Subject: Small camera submarine for aquariums and pools

Hello,

We sell toys and aquarium accessories. Our customers want to look at their fish from inside the water, so we need a palm-sized infrared camera submarine. We plan 100,000 a year. To reach our shop price, one submarine may cost us 14 euros to make, without the handset.

The handset exists: infrared, 38 kHz, three channels. The craft has to go forward and back, turn on the spot, and rise and sink. 0.1 m/s is fast enough. It takes 640 x 480 pictures straight ahead, also in a dark tank, and they are copied over a micro-USB cable. It should also offer the fish about 0.5 g of food in front of the camera. The feeding attachment must come off.

It works in fresh water down to 1.5 m, sealed to IP68. If the power fails, it must come up by itself. It runs on two AA alkaline cells (IEC LR6, 3 V), draws no more than 3 W and lasts half an hour. Cells are changed by hand, without a tool, but the battery access must stay shut when a child pulls on it with 90 N.

Without the feeding attachment it should fit a box of 120 x 85 x 75 mm, and weigh no more than 160 g with its cells. Children will drop and grip it, so please allow for 70 N on whatever sticks out furthest at the sides.

How you build it, and who makes it, is up to you.

Kind regards

# The design

**What the water and the child ask**

- Pressure at 1.5 m is 1000 x 9.81 x 1.5 = 14.7 kPa. That is little for the walls; the joints and shafts are the problem.
- The craft must float by about a gram. Alkaline AA cells weigh roughly 22 to 24.5 g, so a pair alone varies by 5 g.
- The hand loads are 70 N at the side and 90 N on the battery access.

**Keeping it dry and afloat**

1. **A sealed hull inside a flooded shell.** A single sealed barrel 45 mm across and 106 mm long displaces 169 cm³. It would have to weigh 169 g to dive, over the 160 g limit. A shorter one could meet the mass, but pods and ducts would then hang on the sealed wall itself, where a knock can crack it. So a hull of about 41 mm holds cells, boards and camera, and a shell of 45 mm carries looks, ducts and pods.

2. **Cells side by side, low down.** In line they take 101 of the 120 mm, and the camera with its windows takes another 14, which leaves 5 mm for a stern closure. Side by side they fit the 38 to 39 mm bore. They lie 5 mm below the axis, and 46 g of 144 g there lowers the centre of mass by 46 x 5 / 144 = 1.6 mm, which helps to keep the craft upright.

3. **A propeller for depth.** A ballast piston would stay where it was when the power fails, and could leave the craft on the bottom. A dive propeller on a slightly buoyant craft fails upward. It draws water through the belly and sends it up two flank scoops.

4. **Trim by screws.** The dive thrust is estimated at 33 mN, or 3.4 g, less than the cells' spread. Four stainless screws of 4.2 x 9.5 mm therefore come in the box. Each takes off 1.8 g of lift, and two suit 23 g cells.

5. **Few seals, each of a simple kind.** The nose closes on a face ring of 28 x 1.5 mm in a groove 1.15 deep, a squeeze of 23%. The battery cover carries a 35.5 x 2 mm ring squeezed by 26%. Each motor shaft has two greased lip seals in a row. The leads leave through a comb and are potted in epoxy.

**Moving with three channels**

6. **Two stern thrusters.** A rudder needs flow over it, so it cannot turn a craft at rest. Two reversible propellers 47 mm apart can.

7. **Direct drive.** All three motors are the same 6 x 14 mm coreless type. Gearboxes would add parts and cost against the 14 euros. The motor and bridge together have 12.8 ohm, and the motor gives 2 mN m per ampere.
   - Side, 9,500 rpm: (3 - 0.002 x 995) / 12.8 = 0.079 A, so 0.15 mN m is available. The estimated need is 0.08, for 20 mN of thrust.
   - Dive, 4,200 rpm: 0.166 A and 0.32 mN m, against an estimated 0.27.
   - The motors' own bushes are the only bearings. The propellers are pressed on the plain 0.8 mm shafts.

**Seeing, feeding and being switched on**

8. **Two windows with water between.** The flooded bow dome takes knocks and comes off with two screws for cleaning; the sealed nose behind it keeps the camera dry. A black hood and shroud form one ringed cone round the lens, against stray light. A lamp on each side lights the view.

9. **A clear top dome** lifts the infrared receiver above the deck. The power knob behind it turns through 70° and passes an O-ring.

10. **A feeder that gives way.** A slotted cage holds about 1.4 cm³ of food on a hinged arm. Two small O-rings hold the hinge with about 12 N mm; 0.5 g at 45 mm needs 0.2. The split peg should tip out of the bow at about 1 N on the cage.

**Surviving hands**

11. **Lamp struts.** The lamps stick out furthest. The force acts on the hood's clip, 42.3 mm from the craft's axis along the strut, and the webs under it end at 28.6: 70 x 13.7 = 959 N mm. The strut there is 11.1 x 4.5 mm with a groove for leads, about 28 mm³ of section modulus, so it sees 34 MPa. ABS stands about 42 for a short load. Each strut runs 5.4 mm into its lamp as a tenon.

12. **A twist-lock tail over a plug-in cover.** Screws would need a tool. Four lugs bear on the collar's lip over about 17 mm of arc, with an overlap of 0.65 mm: 90 / (17 x 0.65) = 8 MPa. They are unequal, so the tail goes on one way only. The cover seals by sliding in straight, so its ring is not twisted.

**Power and leads**

The motors take 0.32 A. Electronics and lamps take about 0.2 A at 3.7 V, or 0.29 A from the cells through the converter. Together that is 1.8 W, and 0.31 Ah in half an hour. The camera board lies over the cells and the drive board under the top dome, with a six-way ribbon between. The pods' leads run between hull and shell. No two plugs have the same number of ways. The USB socket is behind the battery cover.

**How the pieces are made at 100,000 a year**

- Injection moulding pays for its tools at this volume. Draft is mostly 1° outside and 0.6° in bores.
- ABS: shell halves, tail, dive guard, knob, carrier, battery cover and ring keeper, lens hood, dive cup, thruster pods and caps.
- Polycarbonate: hull, and the clear nose, domes, lamps and lamp hoods.
- Polypropylene: propellers, bow shroud, feeder arm and cage cap. Acetal: feeder link. HIPS: lamp inserts, whose webs are 0.6 mm.
- Stamped: two contacts in 301 spring steel and a bridge in DC01, all nickel-plated.
- Boards: FR4, 0.8 mm, etched and reflowed.
- Bought: motors, seals, O-rings, screws, camera, switch, LEDs, receiver, plugs, knuckle pin.

**Order of assembly**

1. Build thrusters and lamps, leak-test them and cement them to the lower shell.
2. Fit contacts, camera board, camera and lens hood to the carrier. Lay the dive motor's leads through the empty hull, then slide the carrier in.
3. Bond in the dive unit; close the nose with six screws.
4. Lay the hull in the shell, lay in the leads, plug in the drive board and run everything.
5. Bed the board, cement the top dome, pour the resin, fit the knob, and leak-test the hull at 30 kPa.
6. Screw on the upper shell; press on the shroud; screw on the bow dome.
7. Load cells, cover and tail; add guard and feeder. The ballast screws go into the box.

For new cells the owner twists off the tail and pulls the cover by its grip.

**Check against the brief**

- Box 120 x 85 x 75 mm: met, 106 x 76.4 x 64.8 without the feeder.
- 160 g: estimated at 140 g as delivered, 144 g with two ballast screws and 148 g with four; to be weighed.
- IP68 at 1.5 m: to be tested. The factory test uses twice the pressure.
- Rises without power: with two ballast screws the estimated lift is 0.8 g with 23 g cells; with 24.5 g cells it would sink unless both screws are taken out, so with two screws fitted this is missed. It is therefore delivered without ballast, which leaves 0.8 + 2 x 1.8 - 2 x 1.5 = 1.4 g of lift with those cells; the owner fits only as many screws as still let it rise from the bottom, switched off and shaken free of air, and tries that again after each change of cells or tank; to be tested in a tank.
- 0.1 m/s: drag is about 0.5 x 1000 x 0.1² x 0.003 m² = 15 mN, against an estimated 40 mN; to be tested.
- Three channels, turning on the spot: provided by three reversible drives; to be tested. As delivered, with 23 g cells, the lift of 0.8 + 2 x 1.8 = 4.4 g beats the dive thrust of 3.4 g, so sinking on command is missed until ballast is fitted.
- Infrared down to 1.5 m: not shown. Water absorbs most of the usual 940 nm light within a decimetre. The buyer must name the handset's wavelength, and its reach under water has to be measured; if it falls short, the handset needs another emitter.
- 3 W: met on paper in normal running, 1.8 W. With all motors stalled it comes to 3 x (3 x 3 / 12.8 + 0.29) = 2.98 W, too close on an estimated load to count as met; to be tested, and if it is over, the controller must limit the motors' current.
- Half an hour: to be tested.
- Pictures, light, USB: provided by the bought camera, lamps and socket; picture quality to be tested.
- 0.5 g of food, removable: met for food that packs at 0.5 / 1.4 = 0.36 g/cm³ or more, such as sinking pellets; loose flakes are mostly lighter and would need a larger cage.
- 70 N: not shown. The plain strut has 42 / 34 = 1.2 in hand, but sharp corners see more; radii at the webs' ends or a thicker strut must be worked out first, then to be tested.
- 90 N and no tool: tail and cover come off by hand, so the tool-free change is met for like cells; another make may need trimming with a screwdriver, which stays open until the buyer answers. The pull is to be tested.
- 14 euros: not costed, so open; pieces and hand work must be priced before tools are ordered. Moulding, direct drive, one motor type and cemented joints serve it.

Weak spots I accept:

- On tired cells at 2.2 V the dive thrust falls to an estimated 2.3 g, so trim must be careful.
- Other cell types lie outside the screws' range, and so does salt water with light cells.
- Motors and top dome are cemented and cannot be replaced.
- Taking the cover off for a download disconnects the cells.

**Ballast that can keep it on the bottom**

With two screws in its belly, the trim for 23 g cells, a change to 24.5 g cells leaves the craft 2 x 1.5 - 0.8 = 2.2 g too heavy to rise. The model that follows is therefore drawn as delivered, with all four seats empty.

A question for the buyer: may trimming, before the first dive and for another make of cell, take a screwdriver? If not, the dive drive must overcome the 6.4 g of lift that 22 g cells give without ballast, and that costs current. Its motor and propeller would have to be worked out anew; the model doesn't have them.

design.py (build123d, millimetres) builds the pieces and their assembly, and ends with product, the parts list, where each made piece names the folder of its shop programs. Its other words: bodies: what moves as one, the first standing still; joins: how the copies of a body hold; joints: a tree, each at 0 in the pose drawn; holds_by: the pair that keeps a setting, or hand, or load; lifted: off the floor for this move; stops: copies that meet at the end of a range; followers: pushed along until they touch; cables: drawn only; order: each copy with the way it comes from, and how far; show: about six seconds of the product at work; limbs: a latch, tab or flap that bends as part of its piece; yearly: how many are made in a year; spec: the ratings, loads, sizes and flows of such a product; drives: what moves each axis; tools: tool points with their payload; balances: it walks, flies, swims or balances. Part 1 of 3:

FILE: design.py
"""Infrared camera submarine: a flooded shell round a sealed hull, with two side thrusters, a dive thruster, two lamps and a fish feeder."""
import functools
import math

from build123d import *

# Stations (X) run aft from the bow window. Heights are taken from the hull's axis. A side is -1 to port and 1 to starboard.
AXIS_Z = 34.5
PORT, STARBOARD = -1, 1
SIDES = (PORT, STARBOARD)
DRAFT, BORE_DRAFT, SHUT_OFF, WALL, THICK_WALL = 1, 0.6, 3, 1.2, 1.5
PILOT, SCREW_HOLE, BOSS_D = 1.6, 2.2, 4.4  # for thread-forming screws of 2 mm

# Outer shell
SHELL_R, SHELL_IN, PANEL_R, COLLAR_R = 22.5, 21.4, 22.8, 23.8
SHELL_FRONT, BOW_COLLAR_END, PANEL_END, STERN_COLLAR, SHELL_END = 16.5, 23.7, 66.6, 73.4, 81
EAR_X, EAR_Y, EAR_LENGTH, EAR_OUT, EAR_H, EAR_SEAT = (19.7, 77.2), 24, 6, 27, 7.2, 2
RIB_X = (22.6, 74.9)  # the ribs that cradle the hull; the aft one also locates it lengthwise
PASSAGE_HALF = (6.2, 5)  # water and air pass the ribs at top and bottom
BOW_SCREW_R, POST_FRONT, POST_END = 17.5, 13.5, 19
DECK_FOOT, DECK_HALF, DECK_END, DECK_CORNER, DECK_LEAN = 18, 10.3, 71.6, 7, 15
DECK_Z, DECK_STEP, PLATFORM_Z, PLINTH_Z = 25.8, 48.8, 26.8, 27.4
TOP_DOME_X, TOP_DOME_LENGTH, TOP_DOME_WIDTH, TOP_DOME_Z = 46.2, 17.4, 9.8, 32.4
KNOB_X, KNOB_D, KNOB_TOP, KNOB_TURN, KNOB_STOP_R, KNOB_TAB, STEM_D, STEM_CORD = 63.1, 7.8, 30.6, 35, 5.5, 1.2, 2, 1.2
VENT_X, VENT_SILL, VENT_TOP, VENT_BACK, VENT_LEAN = (39.6, 61.2), 4.3, 10.4, 20.55, 3  # a recess, with a slot in its back
SLOT_END, SLOT_TOP, SILL_FALL, VENT_PAD_R = 57.6, 7.6, 1.1, 21
LOUVRES, LOUVRE_PITCH, LOUVRE_H = 6, 0.8, 0.25  # the hull is ribbed behind the slot
PORTHOLE, PORTHOLE_SILL, PORTHOLE_DEEP = ((25.3, 20.3), (30.6, 18.5), (36.2, 18.5)), 2.3, 0.5  # its upper edge, seen from above
SCOOP_X, SCOOP_R, BELLY_Z, BILGE_R = (37.5, 61.3), 27.8, -23, 14
DIVE_X, DUCT_D, DUCT_Z = sum(SCOOP_X) / 2, 23.4, -26
BALLAST_D, BALLAST_LENGTH, BALLAST_Z, BALLAST_TOP = 4.2, 9.5, -25.2, -19.4  # each screw weighs 1.8 g in water
BALLAST_AT = [(DIVE_X + dx, y) for dx in (-9.7, 9.7) for y in (-14.5, 14.5)]  # four seats, half sunk in the scoop's end walls, and empty as delivered
BALLAST_RELIEF_D = 4.6  # above each seat a groove in the end wall clears the screw's point
# Four stainless tapping screws come in the box; two, set crosswise, trim it for cells of 23 g
GUARD_HOOK_Y, GUARD_LUG_Z, GUARD_D, GUARD_BOTTOM = 15.8, -26.8, 25.8, -32.4
GUARD_CATCH_Z = -19.4  # where the guard's two hooks catch inside the belly
SPRUE_X = DIVE_X + 4  # beside the starboard lug
CANT = 35  # struts and pylons point this far below the level
STRUT_X, STRUT_LENGTH, STRUT_THICK = 30.2, 11, 4.4
GUSSET_X, GUSSET_Z = (27.4, 31, 34.7), -17.2  # three webs under each strut spread a knock on the lamp into a pad that joins collar and scoop

# Bow dome and tail
DOME_R, DOME_PANEL_R, WINDOW_R, DOME_BOSS_D, DOME_BOSS_FRONT, SOCKET_D = 21.3, 22, 11.4, 7.2, 4.6, 4.4
PANE_FRONT, PANE_BAND, PANE_FALL = 0.2, 7, 0.45  # the window is flat between two level creases, and falls back above and below them
LENS_HOOD_X, LENS_HOOD_R, BOW_SHROUD_X, BOW_SHROUD_R, RINGS, RING_LAND = (6, 11.6), 10.8, (11.6, 17.6), 19.25, 4, 0.5  # one dark, ringed cone from the lens to the collar
TAIL_FLANGE_END, CONE_END, NECK_END, RING_FRONT, LENGTH, RING_R = 85.1, 94.6, 97.6, 102.2, 106, 13.1
LOCK_TURN, SKIRT_R, SKIRT_EDGE, LOCK_PLAY = 19, (20.95, 22), 13.4, 0.1  # bayonet: a skirt above and below centres the tail
LUG_X, LUG_R = (77.8, 79.4), 22.75  # four lugs: under 20 MPa in skirt and collar at a pull of 90 N
LUG_AT = {1: ((-45, -30), (30, 45)), -1: ((-26, -18), (22, 42))}  # degrees; unequal above and below, so that the tail goes on one way only
FINGER_Y, FINGER_THICK, FINGER_SLOT = (-6.5, 5.6), 1.8, 1  # a detent finger in each skirt
DETENT_Y, DETENT_H, DETENT_LIFT, DETENT_FLANK = 4.5, 0.7, 0.5, 40  # the two let go at about 80 N mm, with 1.1% of strain

# Sealed hull
HULL_FRONT, HULL_FLANGE_END, HULL_END, HULL_R, BORE_R, HATCH_R = 21, 23.4, 82.5, (20.5, 20.75), (19.05, 19.6), 12.7
MOUTH_LENGTH, MOUTH_ANGLE = 1.4, 25  # the mouth is 0.3 wider than the rear ring
REAR_RING, REAR_CORD, REAR_SQUEEZE = 35.5, 2, 0.26  # 0.52 of squeeze; 0.2 is left with the thinnest cord and both mouldings 0.2 off
HULL_SCREW_R, HULL_PILOT, HULL_BOSS_D, HULL_BOSS_END, FRONT_RING, FRONT_CORD = 17.8, 1.7, 4.8, 27.2, 28, 1.5
HULL_SCREWS = [(HULL_SCREW_R * math.cos(math.radians(a)), HULL_SCREW_R * math.sin(math.radians(a))) for a in (4.5, 60, 120, 175.5, 240, 300)]  # the level pair clears the cells
TOWER_X, TOWER_HALF, TOWER_CORNER, TOWER_Z, LID_Z, GLAND_Z = (33, 68.2), 7.1, 3.7, 23.1, 24.3, 25.5
PAD_Z, CUP_D, CHANNEL_R = -20.9, 8.4, 21.2
BASIN_X, BASIN_HALF, BASIN_FLOOR, BASIN_LEVEL = (24, TOWER_X[0] - 0.1), 4.2, 16.6, 20  # the basin in which the pods' leads are potted
COMB_SLOT, COMB_PITCH, COMB_TOP = 1, 1.8, 18  # they leave it through a comb, one pair in each of four slots
GATE_HALF, GATE_LEAN = (3 * COMB_PITCH + COMB_SLOT) / 2, 2
LID_SPIGOT, LID_TROUGH, LID_CLEAR = 2, 0.4, 0.3  # the top dome lands on the tower's rim alone, and stands clear of board and comb
NOSE_FRONT, NOSE_FLANGE, NOSE_WALL, LENS_D, LENS_FRONT, LENS_END, CAMERA_BACK, CAMERA_HALF = 2.5, 19.4, 1.1, 9, 4, 9, 14, 6.5
NOSE_R, NOSE_SHOULDER, NOSE_GRIP = (12.3, 12.55), 14.6, 0.04  # the nose's lift trims the craft level; the shroud is pressed on it up to a shoulder

# Cell bay and boards
CELL_D, CELL_LENGTH, CELL_PIP, CELL_Y, CELL_Z = 14.3, 50.3, 1.2, 10.4, -5  # IEC LR6 (AA), with room for 14.5 across and 49.2 to 50.5 long
ROOF_Z, BULKHEAD_X, SPINE_HALF, TONGUE_HALF, RAIL_END = (2.3, 3.7), 74.8, 2.9, 4.6, 71
STRIP, BEND_R, CONTACT_WIDTH, CONTACT_X, CONTACT_Z = 0.3, 1.2, 6, 29, 8.2
LEAF_FREE = 8  # degrees further than it sits: 4 N on the cell drawn, 1 to 5 N over all cells and tolerances
CELL_TRAVEL = 0.7  # then the cell meets its stops, with 820 MPa in the leaf
DIMPLE_D, DIMPLE_H = 3, 0.7  # reaches a minus pole that lies 0.5 deep
LEAF_BEND, TIP_BEND, TIP_LENGTH, FOOT_LENGTH, TAB_HOLE = 100, 40, 1.5, 4.2, (3, 1)
BRIDGE_SIZE, BRIDGE_CORNER, BRIDGE_PEG_Y, BRIDGE_PEG_HOLE = (29, 7), 1, 4.4, 1.3
COVER_FRONT, COVER_GROOVE, COVER_END, COVER_TIP, COVER_PLAY, COVER_R = 77.9, (78.6, 81.3), 84.1, 88.2, 0.5, 18
KEEPER_FRONT, KEEPER_R, KEEPER_PLAY = 77.6, 17.7, 0.03  # the step of the cover that the ring's keeper is cemented on
GRIP_X, GRIP_R, GRIP_NECK = (93.7, 95.1), 8.5, 3.5
KEY_HALF, KEY_Z, KEY_TIP, KEY_TAPER = 2, (15.7, 17.6), 71.4, 2  # the key is in its notch before the ring touches the hull
CELL_END = COVER_FRONT - STRIP - DIMPLE_H
CELL_FRONT = CELL_END - CELL_LENGTH
BOARD = 0.8
CAMERA_BOARD_X, CAMERA_BOARD_SIZE, CAMERA_BOARD_CORNER, CAMERA_BOARD_Z = 53.8, (40, 28), 1, 7.7
CAMERA_BOARD_HOLES = ((-11.5, -11), (16.8, 11))
CELL_PADS = {PORT: (-18, -11), STARBOARD: (-18, 11)}
FLEX_SOCKET, RIBBON_Y, RIBBON_X = (-15.4, 0), -11.6, [55.6 + 1.5 * k for k in range(6)]
DRIVE_BOARD_X, DRIVE_BOARD_SIZE, DRIVE_BOARD_CORNERS, DRIVE_BOARD_Z = 50.6, (32.2, 11.4), (1, 2.6), 19.5
LED_X, LED_LEADS, RECEIVER_X, RECEIVER_LEADS = 42, (-1.4, 0, 1.4), 52.2, (-2, 0, 2)
DOWEL_AT, DOWEL_D = [(KNOB_X - DRIVE_BOARD_X, side * 3.8) for side in SIDES], 1.2  # two pins of the top dome set the switch under the knob
# Sockets under the drive board: JST SUR for the leads and Hirose DF52 for the ribbon. No two have the same number of ways
LEAD_PITCH, LEAD_PLUG_H, POD_SOCKETS, DIVE_SOCKET = 0.8, 2.6, {PORT: (4, (-11.8, -3.3)), STARBOARD: (5, (-11.4, 3.3))}, (2, (-4.4, 3.3))
RIBBON_PITCH, RIBBON_SOCKET, RIBBON_PLUG_OUT, RIBBON_PLUG_Z = 0.8, (8.4, -2.6), 3, 0.9
SWITCH_H, PLUG_GRIP, WIRE_D, WIRE_PITCH = 2.3, 0.02, 0.4, 0.45  # leads of 32 AWG

# Drives. Motor and seal sizes
MOTOR_D, MOTOR_LENGTH, SHAFT_D, SHAFT_OUT = 6, 14, 0.8, 8
VOLTS, MOTOR_OHM, BRIDGE_OHM, TORQUE_PER_AMP, IDLE_AMP = 3, 12, 0.8, 0.002, 0.005
SEALS, SEAL_D, SEAL_H, SEAL_BORE = 2, 4, 1.2, 0.56  # two lips in a row with grease between; each grips by 0.12 a side, and by 0.08 at the end of its tolerance
GLAND = SEALS * SEAL_H + 1  # from the motor's face to the water
THRUSTER_OUT, THRUSTER_UP = 30, -2.1
CAP_FRONT, CAP_END, CAP_R, CAP_SEAT, FOOT_X, FOOT_SIZE, FOOT_H, CAP_WIRE_X, CAP_WELL_Z = 62.4, 69.6, 5.3, 5.4, 66.2, (5.2, 4.2), 2.7, 65.7, 4.4
POD_R, SPIGOT_R, MOTOR_FACE, POD_END, SHROUD_X, SHROUD_R = 4.8, 4.15, 81.6, 83.8, (87.4, 91), 7
SIDE_PROP_D, DIVE_PROP_D, HUB_LENGTH, HUB_GAP = 10.6, 19, 4.2, 0.5
BLADES, BLADE_PITCH, BLADE_THICK, SIDE_BLADE_Z, DIVE_BLADE_Z = 3, 14, 0.8, -2.2, -1.8
DIVE_MOTOR_FACE = -19.2

# Lamps
LAMP_OUT, LAMP_UP = 35.1, 1.3  # along and across the canted strut
LAMP_FRONT, LAMP_END, LAMP_R, LAMP_RIM, LED_BASE = 15, 44, 6, 4, 24.9
LAMP_SOCKET, TENON_BEVEL = 0.6, (6, 4.4)  # the strut runs on as a tenon to 0.6 from the lamp's axis, and its front corner is cut away for the LED
HOOD_X, HOOD_HALF, HOOD_TOP, HOOD_FALL, INSERT_X, INSERT_HALF, INSERT_THICK = (13.4, 45), 6.8, 6.2, 42.6, (15.6, 44.8), 2.95, 1.15
INSERT_STEP, INSERT_FALL, INSERT_RISE, INSERT_TIP = 30.6, 38.9, 0.5, 0.9  # the raised panel behind the honeycomb falls to the lamp's rear end
HONEYCOMB_X, HONEYCOMB_COLUMNS, HONEYCOMB_PITCH, HONEYCOMB_CELL = 19.8, 7, 1.8, 1.2  # open cells; their webs are 0.6 thick, so that they fill
PLUG_D, PLUG_DEEP, PLUG_FLOOR, PAIR_HOLE, LAMP_WIRE_X, LAMP_WIRE_Z = 2.2, 2.6, 1, 1, 33, -1  # each pod's leads are potted in a well, over a floor with one close hole

# Feeder
KNUCKLE, KNUCKLE_R, KNUCKLE_HALF, LINK_HALF, PIN_D = (-0.7, -31.3), 3.2, 3.8, 2.1, 2
RING_POCKET = 0.65  # an O-ring 2 x 1 in each face of the link is squeezed by a quarter and holds the knuckle with 12 N mm
KNUCKLE_RANGE = (-62, 27)
CATCH_X, CATCH_HALF, BARB, COLLAR, PEG_END, SLIT_X, SLIT_HALF = DOME_BOSS_FRONT + 1.4, 1.2, 0.35, 3.3, DOME_BOSS_FRONT + 3.3, 0.8, 1.15  # the split peg that snaps into the bow
CAGE, CAGE_R, CAGE_HALF, BAND_R, BAND_Y = (-44, -20.3), 5.15, 18.7, 5.9, (-2.2, 3.8)
ARM_WINDOW, ARM_WINDOWS, CAP_WINDOW, CAP_WINDOWS = 4, (6.5, 12.5), 3.2, (-4.4, -9.2, -14)
CAGE_BAR_HALF, WINDOW_FOOT, CAP_SLIT_END = 1.6, 1.2, -3.8  # two rows of windows run from a bar along the top down to round ends on the flanks
SPIGOT_END, CAP_CATCH_Y = BAND_Y[0] + 5, BAND_Y[0] + 3.4  # the cap's spigot, and the catch under it
CAGE_KEY_HALF = 1.1  # a key in the socket lets the cap in only with its catch under the window


def sin(degrees):
    return math.sin(math.radians(degrees))


def cos(degrees):
    return math.cos(math.radians(degrees))


def tan(degrees):
    return math.tan(math.radians(degrees))


def hull_r(x):
    return HULL_R[0] + (HULL_R[1] - HULL_R[0]) * (x - HULL_FRONT) / (HULL_END - HULL_FRONT)


def bore_r(x):
    return BORE_R[0] + (BORE_R[1] - BORE_R[0]) * (x - HULL_FLANGE_END) / (HULL_END - HULL_FLANGE_END)


def outline(*points):
    """A closed sketch through the points; a third number rounds that corner."""
    if sum(a[0] * b[1] - b[0] * a[1] for a, b in zip(points, points[1:] + points[:1])) < 0:
        points = points[::-1]
    with BuildSketch() as sketch:
        Polygon(*[p[:2] for p in points], align=None)
        for p in points:
            if len(p) > 2:
                fillet(sketch.vertices().sort_by_distance((p[0], p[1], 0))[0], p[2])
    return sketch.sketch


def stadium(length, width, at=(0, 0), turn=0):
    with BuildSketch() as sketch:
        with Locations(at):
            SlotOverall(length, width, rotation=turn)
    return sketch.sketch


def rectangle(x0, x1, y0, y1, r=0):
    return outline(*[(x, y, r) if r else (x, y) for x, y in ((x0, y0), (x1, y0), (x1, y1), (x0, y1))])


def turned(*points):
    """An outline of (x, radius) revolved about X."""
    with BuildPart() as part:
        revolve(outline(*points), Axis.X)
    return part.part


def upright(*points):
    """An outline of (radius, z) revolved about Z."""
    with BuildPart() as part:
        revolve(Plane.XZ * outline(*points), Axis.Z)
    return part.part


def raised(sketch, start, end, draft=0, plane=Plane.XY):
    """The sketch extruded from one level of the plane to another, narrowing by the draft."""
    face = plane.offset(start) * sketch.face()
    with BuildPart() as part:
        extrude(face if end > start else -face, abs(end - start), taper=draft)
    return part.part


def block(x0, x1, y0, y1, z0, z1, draft=0, r=0):
    return raised(rectangle(x0, x1, y0, y1, r), z0, z1, draft)


def peg(d, a, b, draft=0):
    """A round from point a to point b, d across at a and narrowing by the draft."""
    way = Vector(b) - Vector(a)
    plane = Plane(a, z_dir=way)
    return Solid.make_cone(d / 2, d / 2 - way.length * tan(draft), way.length, plane) if draft else Solid.make_cylinder(d / 2, way.length, plane)


def pilot_hole(d, a, b, draft=0):
    """A cored hole from a to b, with a lead-in at its mouth."""
    depth = (Vector(b) - Vector(a)).length
    return Plane(a, z_dir=Vector(b) - Vector(a)) * upright((0, -0.2), (d / 2 + 0.25, -0.2), (d / 2 + 0.25, 0), (d / 2, 0.3), (d / 2 - depth * tan(draft), depth), (0, depth))


def flank(side):
    """Y along the strut or pylon of that side, Z across it."""
    return Rot(-side * CANT, 0, 0)


def flank_plane(side):
    """X aft and the normal outward along the strut; its Y is -side times the flank's Z."""
    return Plane((0, 0, 0), x_dir=(1, 0, 0), z_dir=(0, side * cos(CANT), -sin(CANT)))


# ---------------------------------------------------------------- outer shell
@functools.cache
def shell_half(up):
    """What both halves share: barrel, collars and ears; up is 1 above and -1 below."""
    with BuildPart() as half:
        add(turned((SHELL_FRONT, 0), (SHELL_FRONT, SHELL_IN), (SHELL_FRONT + 0.2, COLLAR_R, 0.5), (BOW_COLLAR_END - 0.2, COLLAR_R, 0.5), (BOW_COLLAR_END, SHELL_R),
                   (STERN_COLLAR, SHELL_R), (STERN_COLLAR + 0.2, COLLAR_R, 0.5), (SHELL_END - 0.2, COLLAR_R, 0.5), (SHELL_END, SHELL_IN), (SHELL_END, 0)))
        split(bisect_by=Plane.XY, keep=Keep.TOP if up > 0 else Keep.BOTTOM)
        for x in EAR_X:
            for side in SIDES:
                ear = block(x - EAR_LENGTH / 2, x + EAR_LENGTH / 2, side * 19, side * EAR_OUT, 0, up * EAR_H, DRAFT, 0.9)
                add(ear.fillet(0.4, ear.edges().group_by(Axis.Z)[-1 if up > 0 else 0]))
                if up < 0:  # a fairing blends the lower ear into the collar
                    fairing = raised(outline((side * 19, -EAR_H), (side * (EAR_OUT - 0.7), -EAR_H), (side * 19, -EAR_H - 6)), 0, 90, plane=Plane.YZ)
                    add(fairing & block(x - EAR_LENGTH / 2 + 0.6, x + EAR_LENGTH / 2 - 0.6, -30, 30, -EAR_H, -20, DRAFT))
    return half.part


def shell_fittings(up):
    """Inside each half: two ribs for the hull, and the post of a bow screw."""
    with BuildPart() as fittings:
        for x, half in zip(RIB_X, PASSAGE_HALF):
            add(turned((x - 0.8, SHELL_IN + 0.4), (x - 0.5, hull_r(x) + 0.1), (x + 0.5, hull_r(x) + 0.1), (x + 0.8, SHELL_IN + 0.4)))
            add(block(x - 1, x + 1, -half, half, 0, up * 30), mode=Mode.SUBTRACT)
        split(bisect_by=Plane.XY, keep=Keep.TOP if up > 0 else Keep.BOTTOM)
        add(peg(BOSS_D, (POST_FRONT, 0, up * BOW_SCREW_R), (POST_END - 0.2, 0, up * BOW_SCREW_R)))
        add(block(SHELL_FRONT + 0.3, POST_END + 0.03, -BOSS_D / 2 - 0.1, BOSS_D / 2 + 0.1, up * (SHELL_IN + 0.6), up * BOW_SCREW_R, DRAFT))
        add(pilot_hole(PILOT, (POST_FRONT, 0, up * BOW_SCREW_R), (POST_END + 1, 0, up * BOW_SCREW_R)), mode=Mode.SUBTRACT)
    return fittings.part


def lug_ends(angles):
    """Both ends of a lug across the craft, as it lies in the upper half; the tail locks toward +Y."""
    return [(SKIRT_R[1] + LUG_R) / 2 * sin(angle) for angle in angles]


def opened(y):
    """Where an upright face of a lug lies when the tail is turned open: at the skirt, and at the lug's tip."""
    return [r * sin(math.degrees(math.asin(y / r)) - LOCK_TURN) for r in (SKIRT_R[1], LUG_R)]


def bayonet_pocket(up):
    """Room for a skirt of the tail, the grooves for its lugs, and the gaps in the lip that let the lugs out."""
    front, lip, aft = LUG_X[0] - DETENT_H - 0.2, LUG_X[1] + LOCK_PLAY, SHELL_END + 2
    edge = math.sqrt(SKIRT_R[1] ** 2 - SKIRT_EDGE ** 2)
    rooms = [(SKIRT_R[1], rectangle(front, aft, -SHELL_R, edge + 0.4))]
    for first, last in map(lug_ends, LUG_AT[up]):
        free, gap, end, ahead = min(opened(first)) - 0.02, max(opened(last)) + 0.25, last + 0.02, LUG_X[0] - 0.4
        rooms.append((LUG_R, outline((ahead, free), (aft, free), (aft, gap), (lip, gap), (lip, end), (ahead, end))))
    with BuildPart() as pocket:
        for r, plan in rooms:
            add(peg(2 * (r + LOCK_PLAY), (70, 0, 0), (90, 0, 0)) & raised(plan, 2, 30))
        y = opened(-edge)[0]  # the edge of the open skirt
        add(Pos(0, y - 0.15, math.sqrt(SKIRT_R[1] ** 2 - y * y)) * Rot(-SHUT_OFF, 0, 0) * block(70, 90, 0, 50, -10, 30), mode=Mode.INTERSECT)
    return Rot(90 - 90 * up, 0, 0) * pocket.part


def detent_hump(up):
    """On the shoulder of the pocket: the nose of the tail's finger clicks in behind it."""
    foot, crest = LUG_X[0] - DETENT_H - 0.2, LUG_X[0] - DETENT_H + DETENT_LIFT
    y = DETENT_Y - 0.12 - DETENT_LIFT / tan(DETENT_FLANK)
    behind, before = y + (crest - foot) / tan(DETENT_FLANK), y - 0.2 - (crest - foot) / tan(30)
    plan = outline((foot - 0.6, before), (foot, before), (crest, y - 0.2), (crest, y), (foot, behind), (foot - 0.6, behind))
    return Rot(90 - 90 * up, 0, 0) * raised(plan, SKIRT_R[0] + 0.05, SKIRT_R[1] + 0.5)


@functools.cache
def deck(wall=0.0):
    """The raised deck with its ramp and its rear platform; with a wall, the room under it."""
    half, end, corner, ramp = DECK_HALF - wall, DECK_END - wall, DECK_CORNER - wall, BOW_COLLAR_END + wall / 2
    sides = raised(outline((20, -half), (end, -half, corner), (end, half, corner), (20, half)), DECK_FOOT, PLATFORM_Z + 1, DECK_LEAN)
    with BuildPart() as fore:
        add(sides & block(0, DECK_STEP + 6, -20, 20, 0, DECK_Z - wall))
        add(turned((ramp, 0), (ramp, SHELL_R - wall + 0.1), (ramp + 15, SHELL_R - wall + 8.1), (90, 31), (90, 0)), mode=Mode.INTERSECT)
        if not wall:
            fillet([e for e in fore.edges() if e.bounding_box().min.Z > DECK_Z - 0.01 and e.bounding_box().max.X < 35], 3)
            fillet([e for e in fore.edges() if e.bounding_box().min.Z > 19.5 and abs(e.center().Y) > 7 and e.center().X < DECK_STEP], 0.6)
    with BuildPart() as part:
        step = DECK_STEP + wall / 2
        add(sides & raised(outline((step - 1, 0), (step - 1, DECK_Z - wall - 1), (step + 1, PLATFORM_Z - wall), (90, PLATFORM_Z - wall), (90, 0)), -20, 20, plane=Plane.XZ))
        if not wall:
            fillet([e for e in part.edges().group_by(Axis.Z)[-1] if e.center().X > step + 2], 0.6)
        add(fore.part)
    return part.part


def vent_back(z):
    return VENT_BACK - (z - VENT_SILL) * tan(VENT_LEAN)


def vent(side):
    """A flank vent: its sill falls inward, and its rear wall slopes out from the end of the slot to the skin."""
    x0, x1 = VENT_X
    with BuildPart() as recess:
        for z, end, land in ((VENT_SILL, SLOT_END, 0.4), (SLOT_TOP, SLOT_END + 0.2, 0.3), (VENT_TOP, x1 - 0.4, 0.02)):
            back, draft = vent_back(z), (z - VENT_SILL) * tan(VENT_LEAN)
            skin = max(math.sqrt(PANEL_R ** 2 - z ** 2) - 0.2, back + 2 * land)
            plan = ((x0 - draft, back), (end, back), (end + 0.1, back + land), (x1 + draft, skin), (x1 + draft + 0.2, 24), (x0 - draft, 24))
            with BuildSketch(Plane.XY.offset(z)):
                add(outline(*[(x, side * y) for x, y in plan]))
        loft(ruled=True)
        fall = ((VENT_BACK, VENT_SILL), (VENT_BACK + SILL_FALL, VENT_SILL), (vent_back(VENT_SILL - SILL_FALL), VENT_SILL - SILL_FALL))
        add(raised(outline(*[(side * y, z) for y, z in fall]), x0, SLOT_END, plane=Plane.YZ))
    return recess.part


def vent_slot(side):
    """The opening in the back of a vent."""
    section = outline((side * 18, VENT_SILL), (side * VENT_BACK, VENT_SILL), (side * vent_back(SLOT_TOP), SLOT_TOP), (side * 18, SLOT_TOP))
    return raised(section, 0, 90, plane=Plane.YZ) & block(VENT_X[0], SLOT_END, side * 17, side * 22, VENT_SILL, SLOT_TOP, DRAFT)


def vent_pads():
    """Round each vent the wall is thickened nearly to the hull."""
    x0, x1 = VENT_X[0] - 1.2, VENT_X[1] + 0.6
    ring = turned((x0 - 0.8, SHELL_IN + 0.4), (x0, VENT_PAD_R), (x1, VENT_PAD_R), (x1 + 0.8, SHELL_IN + 0.4))
    return [ring & block(0, 90, side * 18.4, side * 30, 2.2, 30, DRAFT) for side in SIDES]


def upper_bore():
    """It runs a trace wider toward the stern"""
    return turned((0, 0), (0, SHELL_IN), (LENGTH, SHELL_IN + 0.03), (LENGTH, 0))


def knob_room():
    """Under the platform: play over the knob's flange."""
    return raised(outline((KNOB_X - 6.8, -5.2, 2), (KNOB_X + 5, -5.2, 4.9), (KNOB_X + 5, 5.2, 4.9), (KNOB_X - 6.8, 5.2, 2)), DECK_Z - 2, PLATFORM_Z - WALL + 0.25)


def deck_openings():
    """Through the deck: the top dome, the knob, and the slots that let the air out."""
    with BuildPart() as openings:
        add(raised(stadium(TOP_DOME_LENGTH + 0.5, TOP_DOME_WIDTH + 0.5, (TOP_DOME_X, 0)), DECK_Z - 2, PLINTH_Z + 1, DRAFT))
        add(peg(KNOB_D + 0.6, (KNOB_X, 0, DECK_Z - 2), (KNOB_X, 0, PLATFORM_Z + 1)))
        add(knob_room())
        with BuildSketch(Plane.XY.offset(DECK_Z - 2.6)):
            SlotArc(Edge.make_three_point_arc((32.1, -4.4), (31.4, 0), (32.1, 4.4)), 1.4)
            SlotArc(Edge.make_three_point_arc((56.7, -3.3), (57.5, 0), (56.7, 3.3)), 1.1)
        extrude(amount=4)
        for side in SIDES:
            add(raised(stadium(3.6, 1.4, ((DECK_END + STERN_COLLAR) / 2 - 0.7, side * 3.8), 90), 20, 24))
    return openings.part


def make_upper_shell():
    with BuildPart() as shell:
        add(shell_half(1))
        add(turned((BOW_COLLAR_END - 1, 0), (BOW_COLLAR_END - 1, PANEL_R), (PANEL_END - 0.1, PANEL_R), (PANEL_END + 0.1, SHELL_R - 0.3), (PANEL_END + 0.1, 0)) & block(0, 90, -30, 30, 0, 30))
        add(turned((PANEL_END + 0.05, SHELL_R + 0.1), (PANEL_END + 0.15, SHELL_R - 0.12), (PANEL_END + 0.5, SHELL_R - 0.12), (PANEL_END + 0.7, SHELL_R + 0.1)), mode=Mode.SUBTRACT)  # seam behind the panel
        add(deck())
        add(block(DECK_END - 4, STERN_COLLAR + 1.4, -1.8, 1.8, SHELL_IN + 0.2, PLATFORM_Z - 0.2, DRAFT, 0.8))  # rib from the deck to the collar
        for side in SIDES:  # pips at the two places of the knob
            add(Pos(KNOB_X - (KNOB_D / 2 + 1) * cos(KNOB_TURN), side * (KNOB_D / 2 + 1) * sin(KNOB_TURN), PLATFORM_Z - 0.1) * Solid.make_sphere(0.5))
        add(raised(stadium(TOP_DOME_LENGTH + 5.4, TOP_DOME_WIDTH + 4.6, (TOP_DOME_X, 0)), DECK_Z - 0.3, PLINTH_Z, 32))
        for angle in (0, LOCK_TURN):  # pips at the locked and the open place of the tail
            add(Rot(angle, 0, 0) * Pos(SHELL_END - 1.6, 0, COLLAR_R - 0.3) * Solid.make_sphere(0.7))
        add(upper_bore(), mode=Mode.SUBTRACT)
        add(deck(WALL), mode=Mode.SUBTRACT)
        add(deck_openings(), mode=Mode.SUBTRACT)
        add(vent_pads())
        for side in SIDES:
            add([vent(side), vent_slot(side)], mode=Mode.SUBTRACT)
            add(raised(outline((side * 14.2, 17.3), (side * 14.4, 20), (side * 17, 20), (side * 17, 17.5)), BOW_COLLAR_END + 0.2, STERN_COLLAR - 0.2, plane=Plane.YZ), mode=Mode.SUBTRACT)  # panel line
            recess = raised(outline(*[(x, side * y) for x, y in PORTHOLE], (PORTHOLE[2][0] + 0.5, side * 25), (PORTHOLE[0][0] - 0.5, side * 25)), 15, PORTHOLE_SILL, DRAFT)
            add(recess - peg(2 * (PANEL_R - PORTHOLE_DEEP), (0, 0, 0), (90, 0, 0)), mode=Mode.SUBTRACT)  # blind porthole
            for x in EAR_X:
                add(peg(4.1, (x, side * EAR_Y, EAR_H + 3), (x, side * EAR_Y, EAR_SEAT), BORE_DRAFT), mode=Mode.SUBTRACT)
                add(peg(SCREW_HOLE, (x, side * EAR_Y, 0), (x, side * EAR_Y, EAR_SEAT)), mode=Mode.SUBTRACT)
                add(peg(3.7, (x, side * EAR_Y, 0), (x, side * EAR_Y, 0.8), 8), mode=Mode.SUBTRACT)  # takes the spigot of the lower ear
        add(shell_fittings(1))
        add(bayonet_pocket(1), mode=Mode.SUBTRACT)
        add(detent_hump(1))
    return shell.part


@functools.cache
def scoop(wall=0.0):
    """The belly chamber that leads the dive propeller's water up both flanks; with a wall, the room in it."""
    with BuildPart() as part:
        with BuildSketch(Plane.YZ) as section:
            Circle(SCOOP_R - wall)
            add(rectangle(-40, 40, BELLY_Z + wall, 0), mode=Mode.INTERSECT)
            fillet(section.vertices().group_by(Axis.Y)[0], BILGE_R - wall)
        extrude(amount=90)
        add(block(SCOOP_X[0] + wall, SCOOP_X[1] - wall, -40, 40, 0, -30, BORE_DRAFT), mode=Mode.INTERSECT)
    return part.part


def strut(side, play=0.0):
    """A lamp's strut with its tenon; with play, the lamp's socket for it."""
    end, front = LAMP_OUT - LAMP_SOCKET + play, STRUT_X - STRUT_LENGTH / 2 - play
    bar = raised(stadium(STRUT_LENGTH + 0.3 + 2 * play, STRUT_THICK + 0.3 + 2 * play, (STRUT_X, -side * LAMP_UP)), 20.4, end, BORE_DRAFT, flank_plane(side))
    if not play:
        bar = bar.chamfer(0.3, None, bar.edges().group_by(Axis((0, 0, 0), flank_plane(side).z_dir))[-1])
    run, rise = TENON_BEVEL
    corner = outline((front - run / 4, side * (end - 1.25 * rise)), (front + 1.25 * run, side * (end + rise / 4)), (front - run / 4, side * (end + rise / 4)))
    return bar - flank(side) * raised(corner, -5, 8)


def strut_backing(side):
    """Inside the strut's root the wall is thickened nearly to the hull, on both sides of the leads' channel"""
    spans = ((RIB_X[0], LAMP_WIRE_X - 2.4), (LAMP_WIRE_X + 2.4, SCOOP_X[0] + WALL - 0.3))
    rings = [turned((x0 - 0.2, SHELL_IN + 0.4), (x0, hull_r(x1) + 0.2), (x1, hull_r(x1) + 0.2), (x1 + 0.2, SHELL_IN + 0.4)) for x0, x1 in spans]
    return [ring & block(0, 90, side * 13.5, side * 30, -20, -3, DRAFT) for ring in rings]


def strut_groove(side):
    """The lamp's leads leave the shell by a slot, and lie in a groove under the strut."""
    under = flank(side) * block(0, 90, side * 15, side * (LAMP_OUT + 1), -20, LAMP_UP + LAMP_WIRE_Z + 0.5)
    return under & block(LAMP_WIRE_X - 0.75, LAMP_WIRE_X + 0.75, side * 16, side * 40, -30, -8, BORE_DRAFT)


def pylon_socket(side):
    """Takes the thruster's foot between its ends and against its roof; it is open below."""
    x0, x1, up = FOOT_X - FOOT_SIZE[0] / 2 - 0.05, FOOT_X + FOOT_SIZE[0] / 2 + 0.05, THRUSTER_UP + FOOT_SIZE[1] / 2 + 0.05
    plan = outline((x0, -side * up, FOOT_SIZE[1] / 2), (x1, -side * up, FOOT_SIZE[1] / 2), (x1 + 0.2, side * 14), (x0 - 0.2, side * 14))
    return raised(plan, 19, THRUSTER_OUT, plane=flank_plane(side)) & block(0, 90, side * 15.2, side * 40, -30, 0, BORE_DRAFT)


def thruster_place(side):
    return flank(side) * Pos(0, side * THRUSTER_OUT, THRUSTER_UP) * Rot(side * 90, 0, 0)


def pod_body(play=0.0):
    return turned((CAP_END, 0), (CAP_END, POD_R - 0.15 + play), (POD_END - 0.8, POD_R + play), (POD_END, POD_R - 1.2), (POD_END, 0))


def ballast_reliefs():
    return [peg(BALLAST_RELIEF_D, (x, y, BALLAST_TOP), (x, y, BALLAST_TOP + BALLAST_LENGTH), -DRAFT) for x, y in BALLAST_AT]


def make_lower_shell():
    with BuildPart() as shell:
        add(shell_half(-1))
        add(scoop())
        add(peg(DUCT_D, (DIVE_X, 0, BELLY_Z + 0.6), (DIVE_X, 0, DUCT_Z), DRAFT))
        add([peg(2 * BALLAST_D + 0.2, (x, y, -12), (x, y, BALLAST_Z), DRAFT) for x, y in BALLAST_AT])
        for side in SIDES:
            add(strut(side))
            add(block(BOW_COLLAR_END - 1, SCOOP_X[0] + 0.8, side * 5, side * 19.6, -9, -20.6, DRAFT) & peg(2 * COLLAR_R - 0.3, (0, 0, 0), (90, 0, 0)))  # pad
            for x in GUSSET_X:
                add(block(x - 0.8, x + 0.8, side * 12, side * 24, -10, GUSSET_Z, DRAFT) & flank(side) * block(0, 90, 0, side * (LAMP_OUT - LAMP_R - 0.5), -20, LAMP_UP))
            add(block(SCOOP_X[1] - 1.2, CAP_END + 2, side * 12, side * 21.2, -7, -19, DRAFT, 1) & flank(side) * block(0, 90, 0, side * (THRUSTER_OUT - CAP_SEAT), THRUSTER_UP - 3.4, 10))  # pylon
            add(block(STERN_COLLAR + 0.4, SHELL_END - 0.6, side * 17.4, side * 21.4, -9.6, -18.2, DRAFT) - thruster_place(side) * pod_body(0.04))  # saddle for the pod
            add(peg(5.3, (DIVE_X, side * GUARD_HOOK_Y, -20.4), (DIVE_X, side * GUARD_HOOK_Y, GUARD_LUG_Z), DRAFT))
            add(block(DIVE_X - 0.6, DIVE_X + 0.6, side * (DUCT_D / 2 - 0.6), side * (GUARD_HOOK_Y - 2), -21.5, DUCT_Z + 1.4, DRAFT))
        add(block(DIVE_X + 2, SPRUE_X + 1.5, GUARD_HOOK_Y - 1.1, GUARD_HOOK_Y + 1.1, -20.4, GUARD_LUG_Z, DRAFT, 0.6))  # pad for the sprue
        add(peg(2 * SHELL_IN, (0, 0, 0), (90, 0, 0)), mode=Mode.SUBTRACT)
        add(scoop(WALL), mode=Mode.SUBTRACT)
        add(peg(DUCT_D - 2.3, (DIVE_X, 0, -20), (DIVE_X, 0, DUCT_Z), DRAFT), mode=Mode.SUBTRACT)
        for x, y in BALLAST_AT:  # each seat is open at its top, so that an empty one holds no air
            add(peg(7.1, (x, y, BELLY_Z + 0.4), (x, y, BALLAST_TOP), DRAFT))
            add(pilot_hole(0.8 * BALLAST_D + 0.1, (x, y, BALLAST_Z), (x, y, BALLAST_TOP + 0.1), BORE_DRAFT), mode=Mode.SUBTRACT)
        for side in SIDES:
            rim = block(*SCOOP_X, side * (PANEL_R + 0.2), side * SCOOP_R, 0, 0.6, 45)  # the scoop's bevelled rim
            add(rim - block(SCOOP_X[0] + WALL, SCOOP_X[1] - WALL, 0, side * (SCOOP_R - WALL), -1, 1))
            add(strut_backing(side))
            add([strut_groove(side), pylon_socket(side)], mode=Mode.SUBTRACT)
            add(peg(5.1, (DIVE_X, side * GUARD_HOOK_Y, -21.8), (DIVE_X, side * GUARD_HOOK_Y, GUARD_CATCH_Z), DRAFT))
            add(pilot_hole(3.05, (DIVE_X, side * GUARD_HOOK_Y, GUARD_LUG_Z), (DIVE_X, side * GUARD_HOOK_Y, GUARD_CATCH_Z + 0.1), BORE_DRAFT), mode=Mode.SUBTRACT)
            for x in EAR_X:
                add(peg(3.6, (x, side * EAR_Y, 0), (x, side * EAR_Y, 0.7), 8))
                add(pilot_hole(PILOT + 0.05, (x, side * EAR_Y, 0.7), (x, side * EAR_Y, -5.6), BORE_DRAFT), mode=Mode.SUBTRACT)
        add(ballast_reliefs(), mode=Mode.SUBTRACT)
        add(shell_fittings(-1))
        add(bayonet_pocket(-1), mode=Mode.SUBTRACT)
        add(detent_hump(-1))
    return shell.part


def dome_cap(r, front, end=SHELL_FRONT, runs_on=0):
    """A slice of a ball about the middle of the bow collar's face; it runs on aft with draft, into the dome."""
    rim = lambda x: (x, math.sqrt(r * r - (SHELL_FRONT - x) ** 2))
    skirt = [(end + runs_on, rim(end)[1] + runs_on * tan(DRAFT))] if runs_on else []
    with BuildPart() as part:
        with BuildSketch():
            with BuildLine():
                ThreePointArc(rim(front), rim((front + end) / 2), rim(end))
                Polyline(rim(end), *skirt, (end + runs_on, 0), (front, 0), rim(front))
            make_face()
        revolve(axis=Axis.X)
    return part.part


def dome_sector(up, angle):
    return raised(outline((0, 0), (40 * sin(angle), up * 40 * cos(angle)), (0, up * 50), (-40 * sin(angle), up * 40 * cos(angle))), SHELL_FRONT, 0, DRAFT, Plane.YZ)


@functools.cache
def dome_room(wall):
    with BuildPart() as room:
        add(dome_cap(DOME_R - wall, PANE_FRONT + wall))
        add(peg(2 * (DOME_R - wall), (SHELL_FRONT, 0, 0), (SHELL_FRONT + 2, 0, 0)))
    return room.part


def feeder_socket():
    """The square mouth of the lower boss; it keeps the feeder upright, and its flat sides let the barbs slide as the peg tips out."""
    half = SOCKET_D / 2
    with BuildPart() as socket:
        add(raised(rectangle(-half - 0.25, half + 0.25, -BOW_SCREW_R - half - 0.25, -BOW_SCREW_R + half + 0.25, 1.25), DOME_BOSS_FRONT, DOME_BOSS_FRONT + 0.25, 45, Plane.YZ))
        add(raised(rectangle(-half, half, -BOW_SCREW_R - half, -BOW_SCREW_R + half, 1), DOME_BOSS_FRONT, POST_FRONT - WALL, BORE_DRAFT, Plane.YZ))
    return socket.part


def catch_slots():
    """In both walls of the lower socket, open astern: they take the barbs of the feeder."""
    with BuildPart() as slots:
        for side in SIDES:
            slot = raised(rectangle(side * 1.55, side * 4.8, -BOW_SCREW_R - CATCH_HALF - 0.5, -BOW_SCREW_R + CATCH_HALF + 0.5), SHELL_FRONT, CATCH_X, SHUT_OFF, Plane.YZ)
            add(slot & raised(outline((CATCH_X, 0), (CATCH_X, side * 2.75), (CATCH_X + 1, side * 2.8), (CATCH_X + 4, side * 5), (20, side * 5), (20, 0)), -30, 0))
    return slots.part


def window_recess():
    """Inside the window's rim, down to the three facets of the pane."""
    edge = PANE_FRONT + PANE_FALL * (WINDOW_R + 1 - PANE_BAND) / (WINDOW_R - PANE_BAND)
    facets = outline((-1, -WINDOW_R - 1), (edge, -WINDOW_R - 1), (PANE_FRONT, -PANE_BAND), (PANE_FRONT, PANE_BAND), (edge, WINDOW_R + 1), (-1, WINDOW_R + 1))
    return raised(facets, -20, 20, plane=Plane.XZ) & turned((-1, 0), (-1, WINDOW_R + 0.8), (1, WINDOW_R - 0.4), (1, 0))


def make_bow_dome():
    with BuildPart() as dome:
        add(dome_cap(DOME_R, 0.4))
        add(turned((SHELL_FRONT, 0), (SHELL_FRONT, DOME_R), (SHELL_FRONT + 0.7, DOME_R), (SHELL_FRONT + 1.1, DOME_R - 0.3), (SHELL_FRONT + 1.1, 0)))  # spigot
        add(turned((1, 0), (0, 0), (0, WINDOW_R + 1.7), (1, WINDOW_R + 2.4)))  # window rim
        add(dome_cap(DOME_PANEL_R - 0.2, 6.6, 8.4, 4))  # belt
        for up, visor, panel in ((1, 76, 62), (-1, 64, 50)):
            add(dome_cap(DOME_PANEL_R, 0.7, 8.2, 4) & dome_sector(up, visor))
            add(dome_cap(DOME_PANEL_R - 0.1, 7.4, SHELL_FRONT - 0.05) & dome_sector(up, panel))
        for side in SIDES:
            add(turned((SHELL_FRONT - 1.2, 20), (SHELL_FRONT - 1.2, DOME_R + 1), (SHELL_FRONT - 0.05, DOME_R + 1.1), (SHELL_FRONT - 0.05, 20)) & block(0, 30, 0, side * 30, -4.5, 4.5))  # tabs on the collar
        add(turned((SHELL_FRONT - 1.2, 20), (SHELL_FRONT - 1.2, DOME_R + 1), (SHELL_FRONT - 0.05, DOME_R + 1.1), (SHELL_FRONT - 0.05, 20)) & block(0, 30, -7.5, 7.5, 0, 30))
        for up, d in ((1, DOME_BOSS_D + 0.4), (-1, DOME_BOSS_D + 1.2)):
            add(peg(d, (SHELL_FRONT - 2, 0, up * BOW_SCREW_R), (DOME_BOSS_FRONT, 0, up * BOW_SCREW_R), DRAFT))
        for side in SIDES:  # ribs beside the upper screw
            add(raised(rectangle(side * 4.8, side * 6.2, 17, 21.8), SHELL_FRONT - 0.05, 8.6, DRAFT, Plane.YZ))
        add(dome_room(THICK_WALL), mode=Mode.SUBTRACT)
        add(window_recess(), mode=Mode.SUBTRACT)
        for up, half, corner in ((1, 3.5, 3.4), (-1, 3.9, 2.4)):
            z = up * BOW_SCREW_R
            add(raised(outline((-half, z - up * 3.5, corner), (half, z - up * 3.5, corner), (half, z + up * 6), (-half, z + up * 6)), 1, POST_FRONT + 1.2, BORE_DRAFT, Plane.YZ) & dome_room(WALL / 2))
            add(peg(DOME_BOSS_D + 2.4, (1, 0, z), (DOME_BOSS_FRONT + WALL, 0, z), DRAFT) & dome_room(WALL / 2))
            add(peg(DOME_BOSS_D + 0.3, (-1, 0, z), (DOME_BOSS_FRONT, 0, z), DRAFT), mode=Mode.SUBTRACT)
            add(pilot_hole(SOCKET_D - 0.1, (DOME_BOSS_FRONT, 0, z), (POST_FRONT - WALL, 0, z), BORE_DRAFT), mode=Mode.SUBTRACT)
            add(peg(SCREW_HOLE, (POST_FRONT - 2, 0, z), (POST_FRONT, 0, z)), mode=Mode.SUBTRACT)
            add(peg(BOSS_D + 0.3, (SHELL_FRONT + 2, 0, z), (POST_FRONT, 0, z), DRAFT), mode=Mode.SUBTRACT)
            add(block(SHELL_FRONT + 0.1, SHELL_FRONT + 2, -BOSS_D / 2 - 0.25, BOSS_D / 2 + 0.25, z, up * 23), mode=Mode.SUBTRACT)  # keys on the post's web
        add([feeder_socket(), catch_slots()], mode=Mode.SUBTRACT)
    return dome.part

def ringed(x0, r0, x1, r1):
    """The outline of a cone that widens aft in rings, each with a flat land."""
    steps = [(x0 + (x1 - x0) * k / RINGS, r0 + (r1 - r0) * k / RINGS) for k in range(RINGS)]
    return [(x, r + land) for x, r in steps for land in (0, RING_LAND)] + [(x1, r1)]


def make_lens_hood():
    """Cemented on the lens barrel, against its holder; it keeps the light of the lamps and the status LED off the lens."""
    (front, rear), bore = LENS_HOOD_X, LENS_D / 2 + 0.03
    with BuildPart() as hood:
        revolve(outline((front, bore), *ringed(front, bore + 1, rear - 0.8, LENS_HOOD_R - 0.02), (rear, LENS_HOOD_R), (rear, LENS_HOOD_R - 0.5), (front + 1.3, bore + 1.1, 0.25),
                        (LENS_END, bore + 1), (LENS_END, bore + 0.35), (LENS_END - 0.3, bore + 0.04)), Axis.X)
    return hood.part


def shroud_notches():
    half = DOME_BOSS_D / 2 + 0.5
    return [raised(rectangle(-half, half, up * (BOW_SCREW_R - half + 0.45), up * 30, 1.5), BOW_SHROUD_X[1] + 0.5, BOW_SHROUD_X[0] - 0.5, -SHUT_OFF, Plane.YZ) for up in (1, -1)]


def make_bow_shroud():
    """It carries the hood's cone on, outside the nose, and covers the hull's screws. Its notches pass the dome's bosses, and let air out and water in."""
    front, rear = BOW_SHROUD_X
    bore, mouth = nose_r(front) - NOSE_GRIP, nose_r(NOSE_SHOULDER) - NOSE_GRIP
    with BuildPart() as shroud:
        revolve(outline((front, bore), *ringed(front, bore + 0.7, rear - 0.8, BOW_SHROUD_R - 0.02), (rear, BOW_SHROUD_R), (rear, BOW_SHROUD_R - 0.5), (front + 1.7, bore + 1.15, 0.25),
                        (NOSE_SHOULDER, mouth + 1), (NOSE_SHOULDER, mouth)), Axis.X)
        add(shroud_notches(), mode=Mode.SUBTRACT)
    return shroud.part


@functools.cache
def tail_cone(wall=0.0):
    """The cone and its neck; with a wall, the room in them."""
    return turned((SHELL_END + 1, 0), (SHELL_END + 1, 20.3 - wall * 1.25), (TAIL_FLANGE_END, 20.2 - wall * 1.25), (CONE_END, 12.2 - wall * 1.2, 2), (NECK_END - wall - 0.1, 11.9 - wall, 0.5), (NECK_END - wall, 10.2 - wall), (NECK_END - wall, 0))


def tail_vents():  # behind the flange the cone's air leaves above and its water below
    return [block(TAIL_FLANGE_END + 0.2, TAIL_FLANGE_END + 1.8, side * 1.8, side * 5.4, up * 22, up * 14, r=0.6) for side in SIDES for up in (1, -1)]


def finger_slot(up):
    """Frees the detent finger from the skirt."""
    back, (root, tip) = LUG_X[0] + FINGER_THICK, FINGER_Y
    plan = outline((LUG_X[0] - 1, tip), (back, tip), (back, root, 0.4), (back + FINGER_SLOT, root, 0.4), (back + FINGER_SLOT, tip + FINGER_SLOT, 0.5), (LUG_X[0] - 1, tip + FINGER_SLOT))
    return Rot(90 - 90 * up, 0, 0) * raised(plan, 18, 24)


def make_tail():
    (seat, skirt), flange, nose = SKIRT_R, SHELL_R - 0.1, LUG_X[0] - DETENT_H
    with BuildPart() as tail:
        add(tail_cone())
        add(turned((SHELL_END, 0), (SHELL_END, skirt + 0.2), (SHELL_END + 0.1, flange), (SHELL_END + 0.9, flange), (SHELL_END + 1.1, flange - 0.35), (COVER_END - 0.7, flange - 0.35), (COVER_END - 0.5, flange),
                   (TAIL_FLANGE_END - 0.9, flange), (TAIL_FLANGE_END - 0.15, flange - 0.7), (TAIL_FLANGE_END, 20), (TAIL_FLANGE_END, 0)))
        add(turned((SHELL_END + 0.15, seat + 0.5), (SHELL_END + 0.2, flange + 0.8), (SHELL_END + 1.7, flange + 0.8), (SHELL_END + 1.8, seat + 0.5)) & block(70, 90, -4, 4, 0, 30))  # index tab
        add(turned((RING_FRONT, RING_R - WALL), (RING_FRONT + 0.2, RING_R, 0.3), (LENGTH - 0.2, RING_R, 0.3), (LENGTH, RING_R - WALL + 0.06)))
        for turn in range(0, 360, 90):
            add(Rot(turn, 0, 0) * raised(outline((TAIL_FLANGE_END + 0.8, 19), (TAIL_FLANGE_END + 1.6, 20.2), (CONE_END - 1, 14.3), (CONE_END - 0.4, 12)), -0.6, 0.6))  # rib
            add(Rot(turn, 0, 0) * raised(outline((NECK_END - 0.7, 10.2), (NECK_END - 0.7, 11.7), (RING_FRONT + 0.6, RING_R - 0.2), (LENGTH - 0.5, RING_R - 0.2), (LENGTH - 0.6, RING_R - WALL - 0.4), (RING_FRONT, RING_R - WALL - 0.6)), -1, 1))  # strut
        for up in (1, -1):
            half = Rot(90 - 90 * up, 0, 0)
            add(half * (turned((nose, seat), (nose, skirt - 0.3), (LUG_X[0], skirt), (SHELL_END + 0.5, skirt), (SHELL_END + 0.5, seat)) & block(70, 90, -30, 30, SKIRT_EDGE, 30)))
            flanks = (DETENT_Y - 0.1 - DETENT_H / tan(DETENT_FLANK), FINGER_Y[1])
            ahead = outline((70, -30), (LUG_X[0], -30), (LUG_X[0], flanks[0]), (nose, DETENT_Y - 0.1), (nose, DETENT_Y + 0.1), (LUG_X[0], flanks[1]), (LUG_X[0], 30), (70, 30))
            add([half * raised(ahead, 0, 30), finger_slot(up)], mode=Mode.SUBTRACT)
            for first, last in map(lug_ends, LUG_AT[up]):
                lug = outline((LUG_X[0], first), (LUG_X[1], first), (LUG_X[1], last - 1), (LUG_X[1] - 0.4, last), (LUG_X[0], last))
                add(half * (turned((70, SHELL_IN), (70, LUG_R), (90, LUG_R), (90, SHELL_IN)) & raised(lug, 0, 30)))
        add(peg(2 * seat, (70, 0, 0), (COVER_END, 0, 0)), mode=Mode.SUBTRACT)
        add(tail_cone(THICK_WALL), mode=Mode.SUBTRACT)
        add(peg(6, (NECK_END - 2, 0, 0), (NECK_END + 1, 0, 0)), mode=Mode.SUBTRACT)  # lets the cone flood
        add(tail_vents(), mode=Mode.SUBTRACT)
    return tail.part


def guard_dish(inset=0.0):
    r, rim = GUARD_D / 2 - inset, GUARD_BOTTOM + 2.4 + inset
    with BuildPart() as dish:
        with BuildSketch(Plane.XZ):
            with BuildLine():
                Polyline((0, GUARD_BOTTOM + inset), (0, DUCT_Z + 0.8), (r, DUCT_Z + 0.8), (r - 0.1, rim))
                TangentArc((0, GUARD_BOTTOM + inset), (r - 0.1, rim), tangent=(1, 0))
            make_face()
        revolve(axis=Axis.Z)
    return dish.part


def make_dive_guard():
    with BuildPart() as guard:
        add(guard_dish())
        for side in SIDES:
            add(raised(outline((-2.5, side * 11), (-2.5, side * (GUARD_HOOK_Y + 2.5), 2.4), (2.5, side * (GUARD_HOOK_Y + 2.5), 2.4), (2.5, side * 11)), GUARD_LUG_Z, GUARD_LUG_Z - WALL))
            y = side * GUARD_HOOK_Y
            add(block(-1.05, 1.05, y - side * 0.1, y + side * 1.05, GUARD_LUG_Z, GUARD_CATCH_Z + 0.6, BORE_DRAFT))  # hook: bends 0.5, and lets go at 8 N for the pair
            barb = [(0, -0.25), (0.9, -0.25), (1.8, 0.38), (1.8, 0.6), (0.7, 2), (0, 2)]
            add(raised(outline(*[(y + side * out, GUARD_CATCH_Z + z) for out, z in barb]), -0.7, 0.7, plane=Plane.YZ))
        add(guard_dish(1.1), mode=Mode.SUBTRACT)
        for x in [(k - 3.5) * 2.7 for k in range(8)]:
            reach = math.sqrt((GUARD_D / 2 - 1.4) ** 2 - (abs(x) + 0.8) ** 2)
            for side in SIDES:
                add(block(x - 0.8, x + 0.8, side * 0.6, side * reach, GUARD_BOTTOM - 1, DUCT_Z - 2, r=0.6), mode=Mode.SUBTRACT)
    return guard.part


def make_knob():
    with BuildPart() as knob:
        add(upright((0, PLATFORM_Z), (KNOB_D / 2 - 0.3, PLATFORM_Z), (KNOB_D / 2, PLATFORM_Z - 0.3), (KNOB_D / 2, PLATFORM_Z - WALL - 0.1), (4.7, PLATFORM_Z - WALL - 0.1), (4.7, LID_Z + 0.15),
                    (3, LID_Z + 0.15), (3, GLAND_Z + 0.15), (STEM_D / 2, GLAND_Z + 0.15), (STEM_D / 2, TOWER_Z), (STEM_D / 2 - 0.2, TOWER_Z - 0.3), (0, TOWER_Z - 0.3)))
        lever = block(-2.8, 2.4, -1.1, 1.1, PLATFORM_Z, KNOB_TOP, 2, 0.7)
        add(lever.fillet(0.4, lever.edges().group_by(Axis.Z)[-1]))
        add(block(-KNOB_STOP_R - 0.9, -4, -KNOB_TAB, KNOB_TAB, LID_Z + 0.15, PLATFORM_Z - WALL - 0.1))  # runs between two stops
        blade = block(-0.8, 0.8, -0.43, 0.43, TOWER_Z, DRIVE_BOARD_Z + BOARD + SWITCH_H - 1.15)  # for the switch's slot
        add(blade.chamfer(0.2, None, blade.edges().group_by(Axis.Z)[0]))
    return knob.part


# ---------------------------------------------------------------- sealed hull
def tower_plan(inset=0.0):
    x0, x1, y = TOWER_X[0] + inset, TOWER_X[1] - inset, TOWER_HALF - inset
    return outline((x0, -y, max(2 - inset, 0.5)), (x1, -y, TOWER_CORNER - inset), (x1, y, TOWER_CORNER - inset), (x0, y, max(2 - inset, 0.5)))


def hull_bore():
    throat = HULL_END - MOUTH_LENGTH
    return turned((HULL_FLANGE_END, 0), (HULL_FLANGE_END, BORE_R[0], 0.5), (throat, bore_r(throat)), (HULL_END, bore_r(throat) + MOUTH_LENGTH * tan(MOUTH_ANGLE)), (HULL_END, 0))


def tower_well():
    """The well of the drive board, with the two ledges that it is bedded on; the chamfer of its mouth is a trough for the cement."""
    with BuildPart() as well:
        add(raised(tower_plan(WALL - 0.04 - LID_TROUGH), TOWER_Z, TOWER_Z - LID_TROUGH - 0.1, 45))
        add(raised(tower_plan(WALL - 0.04), TOWER_Z, DRIVE_BOARD_Z, BORE_DRAFT))
        add(raised(tower_plan(WALL + 0.05), DRIVE_BOARD_Z, 16) & block(0, 90, WALL + 0.6 - TOWER_HALF, TOWER_HALF - WALL - 0.6, 0, 30))
    return well.part


def basin():
    """The room for the resin, sunk into the hull's top ahead of the tower."""
    return raised(rectangle(*BASIN_X, -BASIN_HALF, BASIN_HALF, 1), TOWER_Z, BASIN_FLOOR, DRAFT)


def gate(start, end, foot=BASIN_FLOOR, play=0.0):
    """The notch in the tower's front wall, open above, that the leads are laid into; with play, the tongue that closes it."""
    low, high = [GATE_HALF - play + (z - BASIN_FLOOR) * tan(GATE_LEAN) for z in (foot, TOWER_Z)]
    return raised(outline((-low, foot), (low, foot), (high, TOWER_Z), (-high, TOWER_Z)), start, end, plane=Plane.YZ)


def comb():
    """Three teeth on the gate's sill keep the pairs apart."""
    half = (COMB_PITCH - COMB_SLOT) / 2
    return [block(TOWER_X[0], TOWER_X[0] + WALL - 0.04, k * COMB_PITCH - half, k * COMB_PITCH + half, BASIN_FLOOR, COMB_TOP, 2) for k in (-1, 0, 1)]


def rib_pair(x, gap):
    """Two ribs round the hull, with a channel between them."""
    foot = HULL_R[0] - 0.2
    return [turned(*[(x + way * out, r) for out, r in ((gap / 2 - 0.1, foot), (gap / 2 + 0.15, CHANNEL_R), (gap / 2 + 1, CHANNEL_R), (gap / 2 + 1.25, foot))]) for way in (-1, 1)]
